**Background**

Panel builders mount terminal blocks in rows on 35 mm top-hat rail. Nothing on the rail stops a row from creeping sideways when wires are pulled. They need a DIN rail end bracket to stand at each end of a row and between groups. It also carries the labels for the row.

**Goals**

- Hold its place along the rail: after a brief 50 N push either way, applied within 10 mm of the rail's front, it has shifted by no more than 0.5 mm.
- Go on from the front by hand, without tools, at no more than 50 N.
- Come off with a flat screwdriver of up to 3.5 x 0.6 mm, at no more than 20 N on the handle, leaving rail and terminals in place.
- Take marker tags on both shoulders (springy feet 1.8 mm across, 2.3 mm long), a group marker on top and a parked, sprung 4 mm test plug.

**Constraints**

- Rail: IEC 60715 TH 35-7.5, 34.7 to 35.3 mm over the lips, lips 1 mm thick, screwed flat to a panel. It must also latch on TH 35-15, with 1.5 mm lips.
- At most 7 mm along the rail, 65 mm across it and, on TH 35-7.5, 50 mm from the panel. It must not touch the panel.
- At most 10 g.
- Flat sides against the neighbouring terminals, with no metal at their surface.
- -50 to +100 °C in service; plastics to UL 94 V-2 or better.
- 2,000,000 a year.
- The maker moulds plastics and stamps thin metal. Tool blades under 0.7 mm thick do not last, and assembly may need no more than a straight push.

The designer's answer:

## What the row and the rail demand

The main load is 50 N along the rail, either way, close above the lips. The bracket must also stay on the rail, go on by hand and come off with a blade. The rail varies by 0.6 mm in width and its lips by 0.5 mm in thickness. Whatever grips must keep its force for years at up to 100 °C.

Below, "across" means across the rail. Heights are from the panel, and the lips' front faces stand at 7.5 mm.

## Decisions

**1. Separate gripping from latching.**
A one-piece plastic bracket could grip with its own springy foot. The foot's stiffness is estimated at 16 N/mm, so a 55 N grip needs 55 / 16 = 3.4 mm of lasting bend. A bend of 1.4 mm already strains the webs by about 3%, so 3.4 mm would mean about 7%, held for years in a plastic that creeps. A steel spring therefore does the gripping. The plastic foot only latches, and on a 7.5 mm high rail it stands unbent.

**2. Bite into the lips instead of rubbing on them.**
A smooth steel clip with friction of 0.15 would need 50 / (2 x 0.15) = 167 N at each lip. That is three times the force chosen here and would overstress the spring (decision 3). Instead, each end of the spring is a claw turned 45°, with its sharp corner toward the lip's edge. The corner slides on downward and sinks in about 0.1 mm. To move along the rail it must plough the steel. I take that resistance as 0.65 of the pressure:

- Nominal rail: 2 x 55 x 0.65 = 72 N.
- Narrowest rail: 2 x 40 x 0.65 = 52 N.

**3. Make the spring a flat bow across the rail.**
A flat bow fits a thin bracket and can be stamped from strip. It is stainless steel 420, 0.8 mm thick and hardened.

- The bow is 2.6 mm deep. Its claws are 1.3 mm closer together than the nominal rail is wide.
- Estimated stiffness is 51 N/mm. Less 0.1 mm of bite at each lip, the force is (1.3 - 0.2) x 51 = 56 N, taken as 55 N.
- The bow's mid-depth is 10.2 mm above the back edge of a 1 mm lip, where the raked claw bites. Bending stress is 55 x 10.2 / (0.8 x 2.6² / 6) = 620 MPa. At 167 N it would be about 1,900 MPa, above the roughly 1,430 MPa yield.
- The bow's underside is in tension, so it runs into the upright bars and legs by wide blends. Even so, the peak while snapping onto the widest rail with thick lips is estimated at 1,320 MPa, close to yield. The claws' gap must be measured after such a snap; if it has grown, the bow needs wider blends.
- The claws rake 10° where they meet a 1 mm lip and, on their rounded crest, about 4° at a 1.5 mm one. The rake draws the sole down onto the lips.
- The claw beside the foot rides over the lip on a ramp. It leans about 37° at its toe, to catch the widest rail, but only 18° toward its crest, where the spring presses hardest. An even 27° ramp would bring the push-on force there to 56 N. Where its straight part ends, the claws are spread by 1.21 mm and press with 1.21 x 51 = 62 N. With the swing and friction of 0.15, that takes 62 x tan 38° = 48 N of push. The 18° part ends at 1.28 x 51 = 65 N and takes 65 x tan 30° = 38 N, which saves 10 N.

**4. One fixed hook and one moving foot.**
To lift a bracket with two moving feet straight off, the fitter would have to lever both sides at once. Here a fixed hook goes over one lip and the body swings down about it until the foot snaps in.

- The recess is 35.4 mm wide, which leaves 0.1 mm on the widest rail.
- The hook reaches 1.5 mm behind a nominal lip and the catch 1.1 mm.
- The gap under the sole is 1.6 mm, for the 1.5 mm lip. A step on the catch narrows it to 1.1 mm, which takes up the play under a 1 mm lip.
- A thick lip pushes that step, and so the foot, 0.4 mm outward. The catch then still reaches 0.7 mm.

**5. Let the foot bend, then stop it.**
Three long slots part the foot into slender webs. The two inner ones are about 0.65 to 0.9 mm thick. A blade goes into a pocket in the foot from above. A 1 mm cheek keeps it in and leaves 4.1 mm of room for the 3.5 mm blade. After 1.4 mm of travel at the catch, 0.3 mm past clear, a lug in the foot meets the spring's tail. Further force goes into the steel and eases the claw off the lip.

**6. Let the plug set the width.**
The test plug's bore is 4 mm just inside its mouth, and walls of 0.95 mm there make its column 5.9 mm. The body is therefore 6 mm wide, plus a 0.1 mm land on the front of the foot.

**7. Core the body from both sides.**
The outline covers about 1,800 mm². Solid, it would weigh 1,800 x 6 x 0.00114 = 12 g, which is too heavy, and it would cool slowly and sink. Pockets 2.6 mm deep from each side leave a 0.8 mm web in the middle and a lattice of 1.1 mm ribs. The spring lies just behind the web. Its metal stays about 1 mm inside the back face and 2 mm inside the front.

**8. Put the label seats where the mould can form them.**
Each shoulder has two marker grooves that run along the width, the way the mould opens. Their retaining beads, 0.3 mm a side, therefore need no slide. Each groove stops at a 0.6 mm skin. The group marker's slot and the plug's bore open at the top.

## Making two million a year

- **Body:** PA6 V0, injection moulded in a hardened multi-cavity tool.
  - The halves open along the width, so hook, catch and foot slots come out without undercuts.
  - One slide from above forms the top seats. One from below forms the spring's slot.
  - Draft is 0.6°. The slot's core is 0.85 mm thick at its tip and thickens toward its root, above the 0.7 mm limit.
  - The gate sits in the middle of one cell, where the wall is 1.6 mm. Its pip ends level with the broad face.
- **Grip spring:** stamped and formed in a progressive die from soft strip, then hardened and passivated.
  - Bends have an inside radius of 1.2 mm, 1.5 times the thickness.
  - The burr side is chosen so that the burr corners face the lips. The springs are not tumbled, which would blunt them.
- **Bought parts:** none. The rail is the customer's own.

## Putting it together and onto the rail

1. Check the gap between the spring's claws.
2. Push the spring straight up into the body from below, with its tail in the foot.
3. Stop when two tongues click in over the sole. Two ears now centre the body across the spring.
4. Check how far the claws stand out, then pack.
5. The fitter hooks the bracket over one lip and presses it down until the foot clicks.

## Check against the brief

- **Shift of 0.5 mm at most after 50 N:** to be tested. The estimate is 72 N on a nominal rail but only 52 N on the narrowest, and it depends on sharp claws. Claws 2 / (2 x 0.65 x 51) = 0.03 mm too far apart would use up those 2 N, so more preload must be worked out together with the ramp below. So must the tipping load on hook and catch.
- **Push-on at 50 N:** missed on the widest rails if they are rough and dry. Estimates are 29 to 35 N normally, 56 - 10 = 46 N on the widest rail and up to 57 N if that is rough and dry. There, with friction of 0.3, an even ramp would need 70 N, and the gentler one saves 62 x tan 46° - 65 x tan 38° = 13 N. A weaker spring would lose the hold on narrow rails. Still to be worked out is a taller ramp with its toe nearer the panel, for which the foot and the spring's tail must make room. The model doesn't have it. Before release, the bracket must be tried on the widest rail, rough and dry.
- **Release at 20 N on the handle:** to be tested. The foot itself needs about 16 x 1.4 = 22 N at the catch, before the screwdriver's leverage. The lever arms and the lift against the claws' rake are still to be worked out.
- **Blade of 3.5 x 0.6 mm:** met; the pocket gives 4.1 mm by about 1.2 mm at its narrow lower end.
- **Tags, group marker and test plug:** seats provided; their grip is to be tested.
- **Rails:** met by size for 34.7 to 35.3 mm and for lips of 1 and 1.5 mm; recess and gap each leave 0.1 mm, before moulding tolerances.
- **Size:** met, at 6.1 of 7 mm along the rail, 56.6 of 65 mm across it and 42.5 of 50 mm from the panel on TH 35-7.5.
- **Clear of the panel:** met, by 0.5 mm. A bulge or screw head under the foot would use that up, so the fitting instructions must rule out both.
- **10 g:** met. The design mass is 6.7 g; the finished pieces are estimated at 7.5 g, which is also below the limit.
- **Flat sides, no metal at the surface:** met. The 0.1 mm land is the only step that stands proud. The spring shows through some pockets, but stays about 1 mm or more below the faces.
- **Flammability:** V0 is better than the V-2 asked for, but a grade must be chosen whose rating holds at the 0.6 mm skins.
- **-50 to +100 °C:** to be tested, above all snapping on in the cold.
- **Straight-push assembly:** met; the spring, the only part to add, goes straight up into the body.
- **2,000,000 a year:** not shown yet; cavities and cycle times must be worked out with the maker.

Weak spots still open:

- The foot's webs are short. Strain is estimated at 3% on their faces at the stop and 3.6% at the sharpest edge, for a moment. A slight set would cost no grip, because the steel provides it. It could shorten the catch's reach, though, so the webs must be lengthened if tests show set or cracks.
- Under the 50 N push the sole also gives elastically, by an estimated 0.3 to 0.7 mm against a flat neighbour and more if only its middle is pushed. The brief counts only what remains afterwards, which the test must show.
- The same push halfway up the face, 17.5 mm above the lips, has 1.75 times the tipping moment of one at 10 mm. It would overload the catch. The brief stops at 10 mm; the buyer must still be asked about higher pushes, which would need a stronger catch.

design.py (build123d, millimetres) builds the pieces and their assembly, and ends with product, the parts list, where each made piece names the folder of its shop programs. Its other words: bodies: what moves as one, the first standing still; joins: how the copies of a body hold; joints: a tree, each at 0 in the pose drawn; after: joints that move first; holds_by: the pair that keeps a setting, or hand, or load; flexible: thin and springy; stops: copies that meet at the end of a range; order: each copy with the way it comes from, and how far; show: about six seconds of the product at work; stands: false if it is held, hung or bolted down; mounted: what a wall, door or bench holds; comes_out: pulls right out; prop: only held or worked on; limbs: a latch, tab or flap that bends as part of its piece; carries: the load of its use; yearly: how many are made in a year; spec: the ratings, loads, sizes and flows of such a product; turn: leaves its place by turning; tools: tool points with their payload.

FILE: design.py
"""Screwless end bracket for 35 mm top-hat rail, standing on an offcut of rail."""
from functools import cache
from math import radians, tan

from build123d import *


# Rail: IEC 60715 TH 35-7.5, slotted; it is the fitter's own
RAIL_W, RAIL_H, RAIL_T, TROUGH_W, RAIL_BEND = 35, 7.5, 1, 27, 0.8
RAIL_L = 14
RAIL_FRONT = -7.7
RAIL_SLOT_W, RAIL_SLOT_L, RAIL_SLOT_LEFT = 5.3, 15, 4.5  # the cut leaves the end of one slot
LIP_X, LIP_Z = RAIL_W / 2, RAIL_H - RAIL_T

# Body. Outlines are corners (x, z) or (x, z, radius), from the middle of the rail's back.
LENGTH, WIDTH, TOP = 55, 6, 42.5
DRAFT, CORNER, WEB, SKIN = 0.6, 0.3, 0.8, 0.6  # the edges of the broad faces are left sharp
HALF = WIDTH / 2
POCKET_DEPTH = (WIDTH - WEB) / 2
HEAD_X = -0.8  # the head is symmetric about this line
HEAD = [(21, TOP), (21, 41.6), (25.2, 37.4, 0), (26, 37.4), (26.6, 36.2, 2), (26.8, 34.9),
        (24.7, 34.9), (24.7, 30.1), (LENGTH / 2, 30.1), (LENGTH / 2, 26, 2)]

# Foot for IEC 60715 TH 35-7.5 and TH 35-15 (lips of 1 and 1.5): recess, slot under the sole, reach behind the lips.
# Hook and catch only latch: on the rail the foot stands as moulded, unloaded
RECESS, LIP_SLOT, HOOK_REACH, CATCH_REACH = 35.4, 1.6, 1.5, 1.1
# A step on the catch takes up the play under a thin lip and gives way to a thick one
STEP_SLOT, STEP_REACH = 1.1, 0.4
JAW_Z = RAIL_H - LIP_SLOT
FOOT_END, FOOT_BOTTOM, FOOT_TOP, LEG_GAP = 28.3, 0.5, 6.3, 0.4
HOOK = [(-24.7, 19.3, 16), (-24.7, 4.9, 0.6), (-20.5, 3.7, 2),
        (HOOK_REACH - LIP_X, 3.7, 1.2), (HOOK_REACH - LIP_X, JAW_Z),  # nose
        (-RECESS / 2, JAW_Z, 0.2), (-RECESS / 2, RAIL_H + LEG_GAP, 0)]
ARCH = [(-16.8, RAIL_H + LEG_GAP, 0), (-16.8, 13, 0.5), (-15.7, 13, 0.5), (-15.6, 10.6, 3),
        (-14.6, 8.6), (-15.8, 8.6, 0.6), (-15.8, RAIL_H)]
FOOT = [(14.2, RAIL_H), (14.8, 18, 1.1), (17.2, 18, 1.2), (RECESS / 2, RAIL_H - STEP_SLOT, 0.2),
        (LIP_X - STEP_REACH, RAIL_H - STEP_SLOT, 0), (LIP_X - STEP_REACH, JAW_Z, 0),
        (LIP_X - CATCH_REACH, JAW_Z, 0.1), (17.1, 3, 5), (19.6, FOOT_BOTTOM),
        (27.1, 0.8, 1), (FOOT_END, 1.8, 1), (FOOT_END, FOOT_TOP, 0), (24.3, FOOT_TOP, 0), (22, 14.2, 12)]
# Three slots part the foot into springy webs
SPRING_SLOTS = [[(17.1, 18.7, 0.5), (19.2, 20.1, 0.5), (19.9, 6.3, 0.6), (18.5, 6.3, 0.6), (18.15, 17.6, 1.5)],
                [(19.85, 20.9, 0.6), (21.4, 20.9, 0.6), (21.5, 17, 2), (21.9, 16, 1.5), (21.85, 13.1, 0.8), (20.2, 13.1, 0.8)],
                [(20.25, 12, 0.7), (21.7, 12, 0.7), (22.9, 6.4, 0.7), (20.55, 6.4, 0.9)]]
CHEEK = [(22.4, 12.5, 0), (23.3, 8.9, 2.2), (FOOT_END, 8.9, 1), (FOOT_END, 5.9, 0), (23.5, 5.9, 0), (22.4, 10, 0)]
CHEEK_T = 1
BLADE_POCKET, BLADE_DEPTH = [(24.3, 6.9), (26.7, 6.9), (26, 2.2, 0.5), (24.7, 2.2, 0.5)], 5.1
LAND = [(11.6, 0), (30, 0), (30, 26.6), (26.2, 26.6), (25, 23.3), (19.9, 23.3), (19.9, 21.6),
        (14, 18.1), (13.7, 8.4), (11.6, 8.4)]  # the foot's face stands a little proud
LAND_H = 0.1

# Rib lattice and pockets
CELL_L, CELL_H, RIB, LEAST_CELL = 16, 9.6, 1.1, 1.5
GATE = (-0.2, 14)  # the middle of one cell
GATE_FLOOR, GATE_CORNER = 0.6, 4
GATE_WALL = 1.6  # cored from the back
DIMPLE_D, DIMPLE_DEPTH, RING_D, RING_H, PIP_D, PIP_R = 4.2, 0.7, 5.2, 0.15, 1.4, 0.2
FIELD = [(-27.4, 29.2), (-24.6, 29.2), (-24.6, 33.4), (-18.8, 39.5), (-21.3, 41.1), (-21.3, 41.6),
         (-10.4, 41.6), (-10.4, 31.6), (-5.9, 31.6, 0.9), (-5.9, 22.2), (-2.5, 22.2), (-2.5, 31.6),
         (1.1, 31.6), (1.1, 22.2), (4.5, 22.2), (4.5, 31.6), (9.3, 31.6, 0.6), (9.3, 24.5), (11.3, 25.7),
         (11.3, 22.7), (19.6, 22.7), (19.6, 21.1), (13.7, 17.5), (13.4, 8.7), (-13.2, 8.7, 2),
         (-14.7, 10.6, 2), (-14.8, 14.1, 1.6), (-18.3, 14.1, 1.6), (-18.3, 10.4), (-23.7, 13.7),
         (-23.7, 19.5, 14), (-27.4, 26.2, 1)]
POCKETS = [[(15.5, 37.9), (18.2, 37.9, 1), (22.8, 33.2), (20, 31.6, 1), (15.5, 31.6)],
           [(21.4, 28.3), (22.7, 28.3), (22.7, 31.8), (21.4, 31.1)],
           [(23.5, 28.9), (25.5, 28.9), (25.5, 25.8, 1), (24.8, 23.7), (23.5, 23.7)],
           [(22.2, 21.7), (24.3, 22.9), (22.2, 17.6)]]
UPRIGHT_W, UPRIGHT_H, UPRIGHT_Z, UPRIGHT_PITCH = 1.5, 8, 27.1, 7
STEPPED = [(14.3, 30.3), (20.5, 30.3), (20.5, 27.2), (22.5, 27.2), (22.5, 23.7), (12.3, 23.7), (12.3, 27.2), (14.3, 27.2)]
STEPPED_FIELD = [(14.3, 27), (20.5, 27), (20.5, 23.7), (14.3, 23.7)]
STEPPED_DEPTH, STEPPED_FIELD_DEPTH = 2.8, 3
LABEL = [(-9.1, 41.2), (13.7, 41.2, 0.8), (13.7, 36.7), (6.6, 36.7), (6.6, 32.5), (-1.5, 32.5), (-1.5, 36.7), (-9.1, 36.7)]
LABEL_DEPTH = 0.1
HOOK_POCKET = [(-23.7, 13), (-18.4, 9.8), (-18.4, 8.7), (-19.1, 8), (-19.1, 4.8), (-22.3, 5.3, 0), (-23.7, 5.6)]
HOOK_POCKET_DEPTH = 1.1
HOOK_CORE = [(-23.7, 13), (-21.5, 11.6), (-21.5, 10.2), (-23.7, 10.2)]  # thins the hook from the back
HOOK_WINDOW = [(-22.3, 9.2, 0), (-19.1, 8.6, 0), (-19.1, 4.8), (-22.3, 5.3, 0)]  # open down to the grip spring
FOOT_POCKET = [(19.7, 5.4), (22.5, 5.4), (22.9, 4, 2), (23, 1.5), (19.8, 1.5)]

# Seats in the top
BORES = [(-13.8, 4, 23.4, 5.9, 26.3), (15.8, 2.8, 10, 4.4, 11.1),
         (HEAD_X, 2.8, 13, 4.4, 14.1)]  # x, diameter, depth; diameter and depth of the column round it
BORE_LEAD = 0.25
SOCKETS = [(HEAD_X, 16, 3.6, 10), (HEAD_X, 5, 4.6, 10), (11.8, 3.9, 3.6, 14.3)]  # x, length, width, depth

# Marker grooves, square to the shoulders: the middle of each mouth, from the head's centre line
UPPER_GROOVE, LOWER_GROOVE, SHOULDER = (22, 40.6), (24.3, 38.3), 45
GROOVE_W, GROOVE_DEPTH, GROOVE_LEAD, BEAD_R, BEAD_H, BEAD_DEPTH = 2.1, 2.6, 0.4, 0.5, 0.3, 1.4

# Grip spring: a hardened bow across the rail that presses a claw into the edge of each lip
# It is drawn as stamped, PRELOAD narrower than the rail, which spreads it: 55 N a claw, 40 N on the narrowest rail
SPRING_T, SPRING_R, SPRING_Y, PRELOAD = 0.8, 0.5, 0.8, 1.3
BOW_TOP, BOW_H, LEG_X, NECK, BEND_R = 18, 2.6, 20.2, 1.5, 1.5 * SPRING_T
BOW_Z = BOW_TOP - BOW_H
# The bow's underside is in tension: it runs into bars and legs by wide blends
BLEND_R, BLEND_L, BLEND_H, KNEE = 8, 2, 0.4, (17.7, BOW_Z - 0.7, 2.8)
# Each claw is turned so that its sharp burr corner points at the lip. That upright edge slides on downward and sinks 0.1 in;
# along the rail, either way, it would have to plough the lip. Its rake keeps the sole down on thin and thick lips
CLAW_X, CLAW_TURN, RAKE, RAMP, CREST_R = 19, 45, 10, 27, 4.8
CLAW_TOP, CREST_Z, TOE_Z = 7.9, 5.3, 1.7
CLAW = [(LIP_X - PRELOAD / 2 + (z - LIP_Z) * tan(radians(RAKE)), z) for z in (CLAW_TOP, CREST_Z)]
TOE = (CLAW[1][0] + (CREST_Z - TOE_Z) * tan(radians(RAMP)), TOE_Z)
# Between crest and toe the ramp breaks: it is gentler toward the crest, where the spring presses hardest
UPPER_RAMP, BREAK_Z, BREAK_R = 18, 3.3, 4.5
RAMP_BREAK = (CLAW[1][0] + (CREST_Z - BREAK_Z) * tan(radians(UPPER_RAMP)), BREAK_Z, BREAK_R)
# Two upright bars: the ears above the bow centre the body, the tongues below it click in over the sole
BAR_X, BAR_W, EAR_TOP = 8, 2, BOW_TOP + 1.7
TONGUE_Z, TONGUE_L, TONGUE_SET = 12.2, 3.3, 14
BAR_IN, BAR_OUT = BAR_X - BAR_W / 2, BAR_X + BAR_W / 2
UNDERSIDE = [(BAR_IN - BLEND_L, BOW_Z, BLEND_R), (BAR_IN, BOW_Z - BLEND_H), (BAR_IN, TONGUE_Z - TONGUE_L),
             (BAR_OUT, TONGUE_Z - TONGUE_L), (BAR_OUT, BOW_Z - BLEND_H), (BAR_OUT + BLEND_L, BOW_Z, BLEND_R),
             (14.8, BOW_Z, BLEND_R), KNEE, (CLAW_X, CLAW_TOP + 1), (CLAW_X, CLAW_TOP), CLAW[0]]
TOPSIDE = [(CLAW_X + NECK, CLAW_TOP), (LEG_X, BOW_TOP, 3.5),
           (BAR_OUT, BOW_TOP), (BAR_OUT, EAR_TOP), (BAR_IN, EAR_TOP), (BAR_IN, BOW_TOP)]
# Heel and tail keep the legs from twisting. The tail also stops the levered foot by a lug, once the catch is 0.3 clear
LUG_X, LUG_Z, STOP_GAP, TAIL_SPREAD = 21.4, 3.6, 1.4, 0.6  # the rail spreads the tail, and so opens the gap to STOP_GAP
TAIL_X, TAIL_W, TAIL_TOP = LUG_X + STOP_GAP - TAIL_SPREAD, 1.2, 5
TAIL = [(*CLAW[1], CREST_R), RAMP_BREAK, TOE, (TAIL_X + TAIL_W, TOE_Z), (TAIL_X + 0.9, TAIL_TOP, 0.4), (TAIL_X, TAIL_TOP, 0.4),
        (TAIL_X, TOE_Z + TAIL_W), (19.7, TOE_Z + TAIL_W), (19.8, 6.2)]
HEEL = [CLAW[1], (22.2, CREST_Z), (22.2, 6.7), (LEG_X, 6.7)]
SPRING = UNDERSIDE + TAIL + TOPSIDE + [(-x, *rest) for x, *rest in (UNDERSIDE + HEEL + TOPSIDE)[::-1]]

# The spring is pushed from below into a slot behind the web, with room to spread; a pad bridges it over each lip
SLOT_PLAY, WAY_L, WAY_W, WAY_TOP = 0.05, 3.7, 1.9, 8.6  # the claws come in by two wider ways
WAYS = [(-RECESS / 2, 0), (17.3, 0)]  # the foot's way leaves a wall beside its pocket
SEAT_X = BAR_OUT + SLOT_PLAY
ROOF = [(20.6, BOW_TOP + 0.7, 3), (12, BOW_TOP, 0), (SEAT_X, BOW_TOP, SPRING_R),
        (SEAT_X, EAR_TOP + 0.2, 0), (BAR_IN - 0.5, EAR_TOP + 0.2, 0), (BAR_IN - 0.5, BOW_Z, 0)]
SLOT = ([(-23.4, 0, 0), (24.4, 0, 0), (23.9, 5.8), (LUG_X, 5.8), (LUG_X, LUG_Z), (20.7, LUG_Z)] + ROOF
        + [(-x, *rest) for x, *rest in ROOF[::-1]] + [(-20.9, 9.4), (-23.3, 9.4)])
PADS = [[(side * x, z) for x, z in [(SEAT_X, 13), (SEAT_X, EAR_TOP), (outer, EAR_TOP), (14, 8), (SEAT_X + 0.5, 8)]]
        for side, outer in [(-1, 16.8), (1, 14.6)]]
GATE_CORE = [(-7, 13.9), (7, 13.9), (7, 18.7), (-7, 18.7)]  # opens the slot from the back above the gate's cell

# Motion: the three webs bend along their length, taken as a hinge at FLEX_AT
FLEX_AT, FLEX_BOX, RELEASE = (20, 0, 23), [(15.9, -4, 0), (30, 4, 18)], 4.7
HOOK_AT, SWING, ALONG_RAIL = (-LIP_X, 0, LIP_Z), 25.5, (0, -1, 0)  # the freed bracket swings about the hooked lip


def outline(corners, radius=CORNER):
    """A face through corners, each rounded by its own radius or the usual one."""
    with BuildSketch() as sketch:
        with BuildLine():
            FilletPolyline([c[:2] for c in corners], radius=[(*c, radius)[2] for c in corners], close=True)
        make_face()
    return sketch.face()


def drafted(face, depth, y=0):
    """An outline drawn out from y toward the front, narrowing by the draft."""
    with BuildPart() as prism:
        extrude(face, amount=depth, dir=(0, 0, 1))
        draft(prism.faces().filter_by(Plane.XY, reverse=True), Plane.XY, DRAFT)
    return Plane.XZ.offset(-y) * prism.solid()


def pockets(depth, *faces, back=False):
    """The rooms of pockets sunk from the front or the back."""
    rooms = [drafted(face, depth, HALF) for face in faces]
    return rooms if back else [room.mirror(Plane.XZ) for room in rooms]


@cache
def lattice_cells():
    """The diamonds between the ribs, cut to the rim; the gate's comes first."""
    with BuildSketch() as cell:
        Polygon((CELL_L / 2, 0), (0, CELL_H / 2), (-CELL_L / 2, 0), (0, -CELL_H / 2))
        offset(amount=-RIB / 2)
    with BuildSketch() as cells:
        with Locations(GATE), Locations((0, 0), (CELL_L / 2, CELL_H / 2)), GridLocations(CELL_L, CELL_H, 5, 7):
            add(cell.sketch)
        add(outline(FIELD, 0), mode=Mode.INTERSECT)
        gate = cells.faces().sort_by_distance(GATE)[0].vertices().sort_by(Axis.Y)
        fillet([gate[0], gate[-1]], GATE_CORNER)
    faces = []
    for face in cells.faces().filter_by(lambda f: f.area > LEAST_CELL).sort_by_distance(GATE):
        smooth = face.edges().filter_by(GeomType.CIRCLE).vertices()
        faces.append(face.fillet_2d(CORNER, [v for v in face.vertices() if v not in smooth]))
    return faces


def marker_grooves(mouth, back=False):
    """One groove in each shoulder, open to one side; past a plain lead-in two beads keep a tag's foot."""
    with BuildSketch() as groove:
        plain = RectangleRounded(GROOVE_W, 2 * GROOVE_DEPTH, CORNER).face()
        with Locations((0, -BEAD_DEPTH)), GridLocations(GROOVE_W + 2 * (BEAD_R - BEAD_H), 0, 2, 1):
            Circle(BEAD_R, mode=Mode.SUBTRACT)
    places = [Pos(HEAD_X + side * mouth[0], mouth[1]) * Rot(Z=-side * SHOULDER) for side in (-1, 1)]
    return (pockets(GROOVE_LEAD, *[place * plain for place in places], back=back)
            + pockets(WIDTH - SKIN, *[place * groove.face() for place in places], back=back))


def deep_front():
    """What is cored from the front past the middle: lower marker grooves and screwdriver pocket."""
    return marker_grooves(LOWER_GROOVE) + pockets(BLADE_DEPTH, outline(BLADE_POCKET))


def deep_back():
    """What is cored from the back past the middle: upper marker grooves and the gate's cell."""
    return (marker_grooves(UPPER_GROOVE, back=True) + pockets(WIDTH - GATE_FLOOR - GATE_WALL, lattice_cells()[0], back=True)
            + pockets(POCKET_DEPTH + 2 * SLOT_PLAY, outline(GATE_CORE), back=True))


def spring_slot():
    """The room for the grip spring, widening downward by the draft."""
    with BuildPart() as slot:
        with BuildSketch(Plane.YZ), Locations((SPRING_Y, 0)):
            mouth = SPRING_T + SLOT_PLAY + 2 * EAR_TOP * tan(radians(DRAFT))
            Trapezoid(mouth, EAR_TOP + 1, 90 - DRAFT, align=(Align.CENTER, Align.MIN))
        extrude(amount=LENGTH / 2, both=True)
        extrude(Plane.XZ * outline(SLOT), amount=HALF, dir=(0, 1, 0), mode=Mode.INTERSECT)
        with BuildSketch(), Locations(WAYS):
            Rectangle(WAY_L, WAY_W)
        extrude(amount=WAY_TOP, taper=DRAFT)
    return slot.part


def top_seats():
    """The room for test plug, group marker and pegs, sunk from the top."""
    with BuildPart() as seats:
        for x, length, width, depth in SOCKETS:
            with BuildSketch(), Locations((x, 0)):
                Rectangle(length, width)
            extrude(amount=depth, taper=DRAFT)
        for x, d, depth, *_ in BORES:
            with BuildSketch(), Locations((x, 0)):
                Circle(d / 2)
            extrude(amount=depth, taper=DRAFT)
            with Locations((x, 0, BORE_LEAD)):
                Cone(d / 2 + BORE_LEAD, d / 2 - BORE_LEAD, 2 * BORE_LEAD)
    return Pos(Z=TOP) * Rot(X=180) * seats.part


def make_body():
    gate_cell, *cells = lattice_cells()
    profile = [(HEAD_X - x, *rest) for x, *rest in HEAD] + HOOK + ARCH + FOOT + [(HEAD_X + x, *rest) for x, *rest in HEAD[::-1]]
    with BuildSketch() as uprights:
        with Locations((HEAD_X, UPRIGHT_Z)), GridLocations(UPRIGHT_PITCH, 0, 2, 1):
            RectangleRounded(UPRIGHT_W, UPRIGHT_H, CORNER)
    with BuildPart() as body:
        # Front half, drafted from the parting in the middle
        add(drafted(outline(profile), HALF))
        add(pockets(POCKET_DEPTH, *cells, *uprights.faces(), *map(outline, POCKETS)), mode=Mode.SUBTRACT)
        add(pockets(HALF, *map(outline, SPRING_SLOTS)), mode=Mode.SUBTRACT)
        mirror(about=Plane.XZ)  # the back is ribbed alike
        for x, *_, column, depth in BORES:
            with BuildSketch(Plane.XY.offset(TOP - SKIN)), Locations((x, 0)):
                Circle(column / 2)
            extrude(amount=SKIN - depth)

        # Cheek that keeps the screwdriver in its pocket
        add(drafted(outline(CHEEK), HALF).split(Plane.XZ.offset(HALF - CHEEK_T)))

        # Pads on the back: they seat the spring's ears and carry the sole when the bracket is pushed over
        with BuildSketch(Plane.XZ):
            add([outline(pad, 0) for pad in PADS])
        extrude(amount=HALF, dir=(0, 1, 0))

        # Pockets that differ front and back, grooves and seats
        for rooms in (pockets(STEPPED_DEPTH, outline(STEPPED)), pockets(STEPPED_FIELD_DEPTH, outline(STEPPED_FIELD, 0)),
                      pockets(WIDTH - STEPPED_FIELD_DEPTH - WEB, outline(STEPPED), back=True),
                      pockets(HOOK_POCKET_DEPTH, outline(HOOK_POCKET)), pockets(HALF + SPRING_Y - SPRING_T / 2, outline(HOOK_WINDOW)),
                      pockets(POCKET_DEPTH, outline(HOOK_CORE), back=True), pockets(POCKET_DEPTH, outline(FOOT_POCKET)),
                      pockets(LABEL_DEPTH, outline(LABEL)), pockets(GATE_FLOOR, gate_cell),
                      deep_front(), deep_back(), top_seats(), spring_slot()):
            add(rooms, mode=Mode.SUBTRACT)

        # Land on the foot
        front = body.faces().filter_by(Plane.XZ).sort_by(Axis.Y)[0]
        extrude((front & Plane.XZ.offset(HALF) * outline(LAND, 0)).faces(), amount=LAND_H, dir=(0, -1, 0))

        # Gate: a ring, a dimple and the pip
        gate = Plane.XZ.offset(HALF - GATE_FLOOR) * Pos(*GATE)
        ball = (DIMPLE_D**2 / 4 + DIMPLE_DEPTH**2) / (2 * DIMPLE_DEPTH)
        with Locations(gate):
            Cylinder(RING_D / 2, 2 * RING_H)
            with Locations((0, 0, RING_H + ball - DIMPLE_DEPTH)):
                Sphere(ball, arc_size2=-50, align=None, mode=Mode.SUBTRACT)
        with BuildSketch(Plane(gate).offset(-DIMPLE_DEPTH)):
            Circle(PIP_D / 2)
        extrude(amount=DIMPLE_DEPTH + GATE_FLOOR)
        fillet(body.edges(Select.LAST).sort_by(Axis.Y)[0], PIP_R)
    return body.part


def make_grip_spring():
    """It lies on its burr side, which goes to the back of the bracket."""
    contour = extrude(outline(SPRING, SPRING_R), HALF, both=True)
    with BuildPart() as spring:
        with BuildSketch():
            add(outline(SPRING, SPRING_R))
            Rectangle(2 * BAR_OUT + 1, 2 * TONGUE_Z, mode=Mode.SUBTRACT)
            Rectangle(2 * CLAW_X, 2 * (CLAW_TOP + SPRING_R), mode=Mode.SUBTRACT)
        extrude(amount=SPRING_T)

        for side in (-1, 1):
            # Tongue, set toward the back
            root = spring.faces().sort_by_distance((side * BAR_X, TONGUE_Z, SPRING_T / 2))[0]
            axis = Axis((0, TONGUE_Z, -BEND_R), (1, 0, 0))
            revolve(root, axis, TONGUE_SET)
            extrude(root.rotate(axis, TONGUE_SET), TONGUE_L - radians(TONGUE_SET) * (BEND_R + SPRING_T / 2))

            # Claw, turned toward the front
            with BuildLine(Plane.XZ, mode=Mode.PRIVATE) as claw:
                bend = JernArc((side * CLAW_X, 0), (-side, 0), BEND_R + SPRING_T, -side * CLAW_TURN)
                Line(bend @ 1, bend @ 1 + 2 * (bend % 1))
            for edge in claw.edges():
                face = (Face.extrude(edge, (0, CLAW_TOP + SPRING_R, 0)) & contour).face()
                thicken(face, SPRING_T, normal_override=(0, 0, 1))
    return spring.part


def make_rail():
    wall, outer = TROUGH_W / 2, RAIL_BEND + RAIL_T
    side = [(wall, 0, outer), (wall, LIP_Z, RAIL_BEND), (LIP_X, LIP_Z, 0), (LIP_X, RAIL_H, 0),
            (wall - RAIL_T, RAIL_H, outer), (wall - RAIL_T, RAIL_T, RAIL_BEND)]
    with BuildPart() as rail:
        with BuildSketch(Plane.XZ):
            add(outline(side + [(-x, z, r) for x, z, r in side[::-1]]))
        extrude(amount=-RAIL_L)
        with BuildSketch(), Locations((0, RAIL_SLOT_LEFT - RAIL_SLOT_L / 2)):
            SlotOverall(RAIL_SLOT_L, RAIL_SLOT_W, rotation=90)
        extrude(amount=RAIL_T, mode=Mode.SUBTRACT)
    return rail.part


if __name__ == "__main__":
    assembly = Compound(children=[
        Location((0, RAIL_FRONT, 0)) * make_rail(),  # Rail-1
        Location((0, 0, 0)) * make_body(),  # Body-1
        Location((0, SPRING_Y + SPRING_T / 2, 0), (90, 0, 0)) * make_grip_spring(),  # Grip spring-1
    ])

product = {
    "name": "DIN rail end bracket",
    "yearly": 2000000,
    "pieces": {
        "Body": {"folder": "body", "material": "PA6 V0", "finish": "#b9b197 plastic"},
        "Grip spring": {"folder": "grip_spring", "material": "stainless steel 420", "finish": "stainless steel", "flexible": True},
        "Rail": {"bought": "top-hat rail IEC 60715 TH 35-7.5, slotted", "material": "steel DC01", "finish": "zinc steel", "prop": True},
    },
    "bodies": {"rail": ["Rail-1"], "bracket": ["Body-1", "Grip spring-1"]},
    "joins": [["Grip spring-1", "Body-1", "snap"]],
    "limbs": [{"name": "foot", "of": "Body-1", "box": FLEX_BOX, "at": FLEX_AT, "axis": ALONG_RAIL, "range": [0, RELEASE]}],
    "joints": [{"name": "hook", "type": "turn-slide", "on": "rail", "moves": "bracket", "at": HOOK_AT, "axis": ALONG_RAIL,
                "range": {"turn": [0, SWING], "slide": [-RAIL_FRONT - RAIL_L - WIDTH, WIDTH - RAIL_FRONT]},
                "after": {"foot": RELEASE}, "comes_out": True, "holds_by": ["Grip spring-1", "Rail-1"]}],
    "stops": [{"joint": "hook.turn", "at": at, "between": ["Body-1", "Rail-1"]} for at in (0, SWING)],
    "order": [{"put": ["Rail-1"]},
              {"group": "bracket", "steps": [{"put": ["Body-1"]}, {"put": ["Grip spring-1"], "from": [0, 0, -1], "travel": EAR_TOP}]},
              {"put": ["@bracket"], "turn": {"at": HOOK_AT, "axis": ALONG_RAIL, "angle": SWING}, "path": [[-3, 0, 0], [0, 0, 15]]}],
    "show": [{"move": {"foot": RELEASE}, "seconds": 0.8}, {"move": {"hook.turn": SWING}, "seconds": 1.4},
             {"move": {"hook.slide": 4}, "seconds": 1}, {"move": {"hook.slide": 0}, "seconds": 1},
             {"move": {"hook.turn": 0}, "seconds": 1.4}, {"move": {"foot": 0}, "seconds": 0.4}],
    "stands": False, "mounted": ["Rail-1"],
    # A brief push by the row of terminals, close above the rail and either way along it
    "carries": [{"on": ["Body-1"], "newtons": 50, "way": [0, 1, 0]}],
    "spec": {"size": [FOOT_END - HEAD_X + LENGTH / 2, WIDTH, TOP - FOOT_BOTTOM], "grams": 6.7,
             "mates": [["Body-1", "DIN foot"], ["Rail-1", "DIN rail"]],
             "swap": {"pull": [0, 0, 1], "grip": "Body-1", "release": "foot", "live": False, "tools": True}},  # swung, then lifted
}
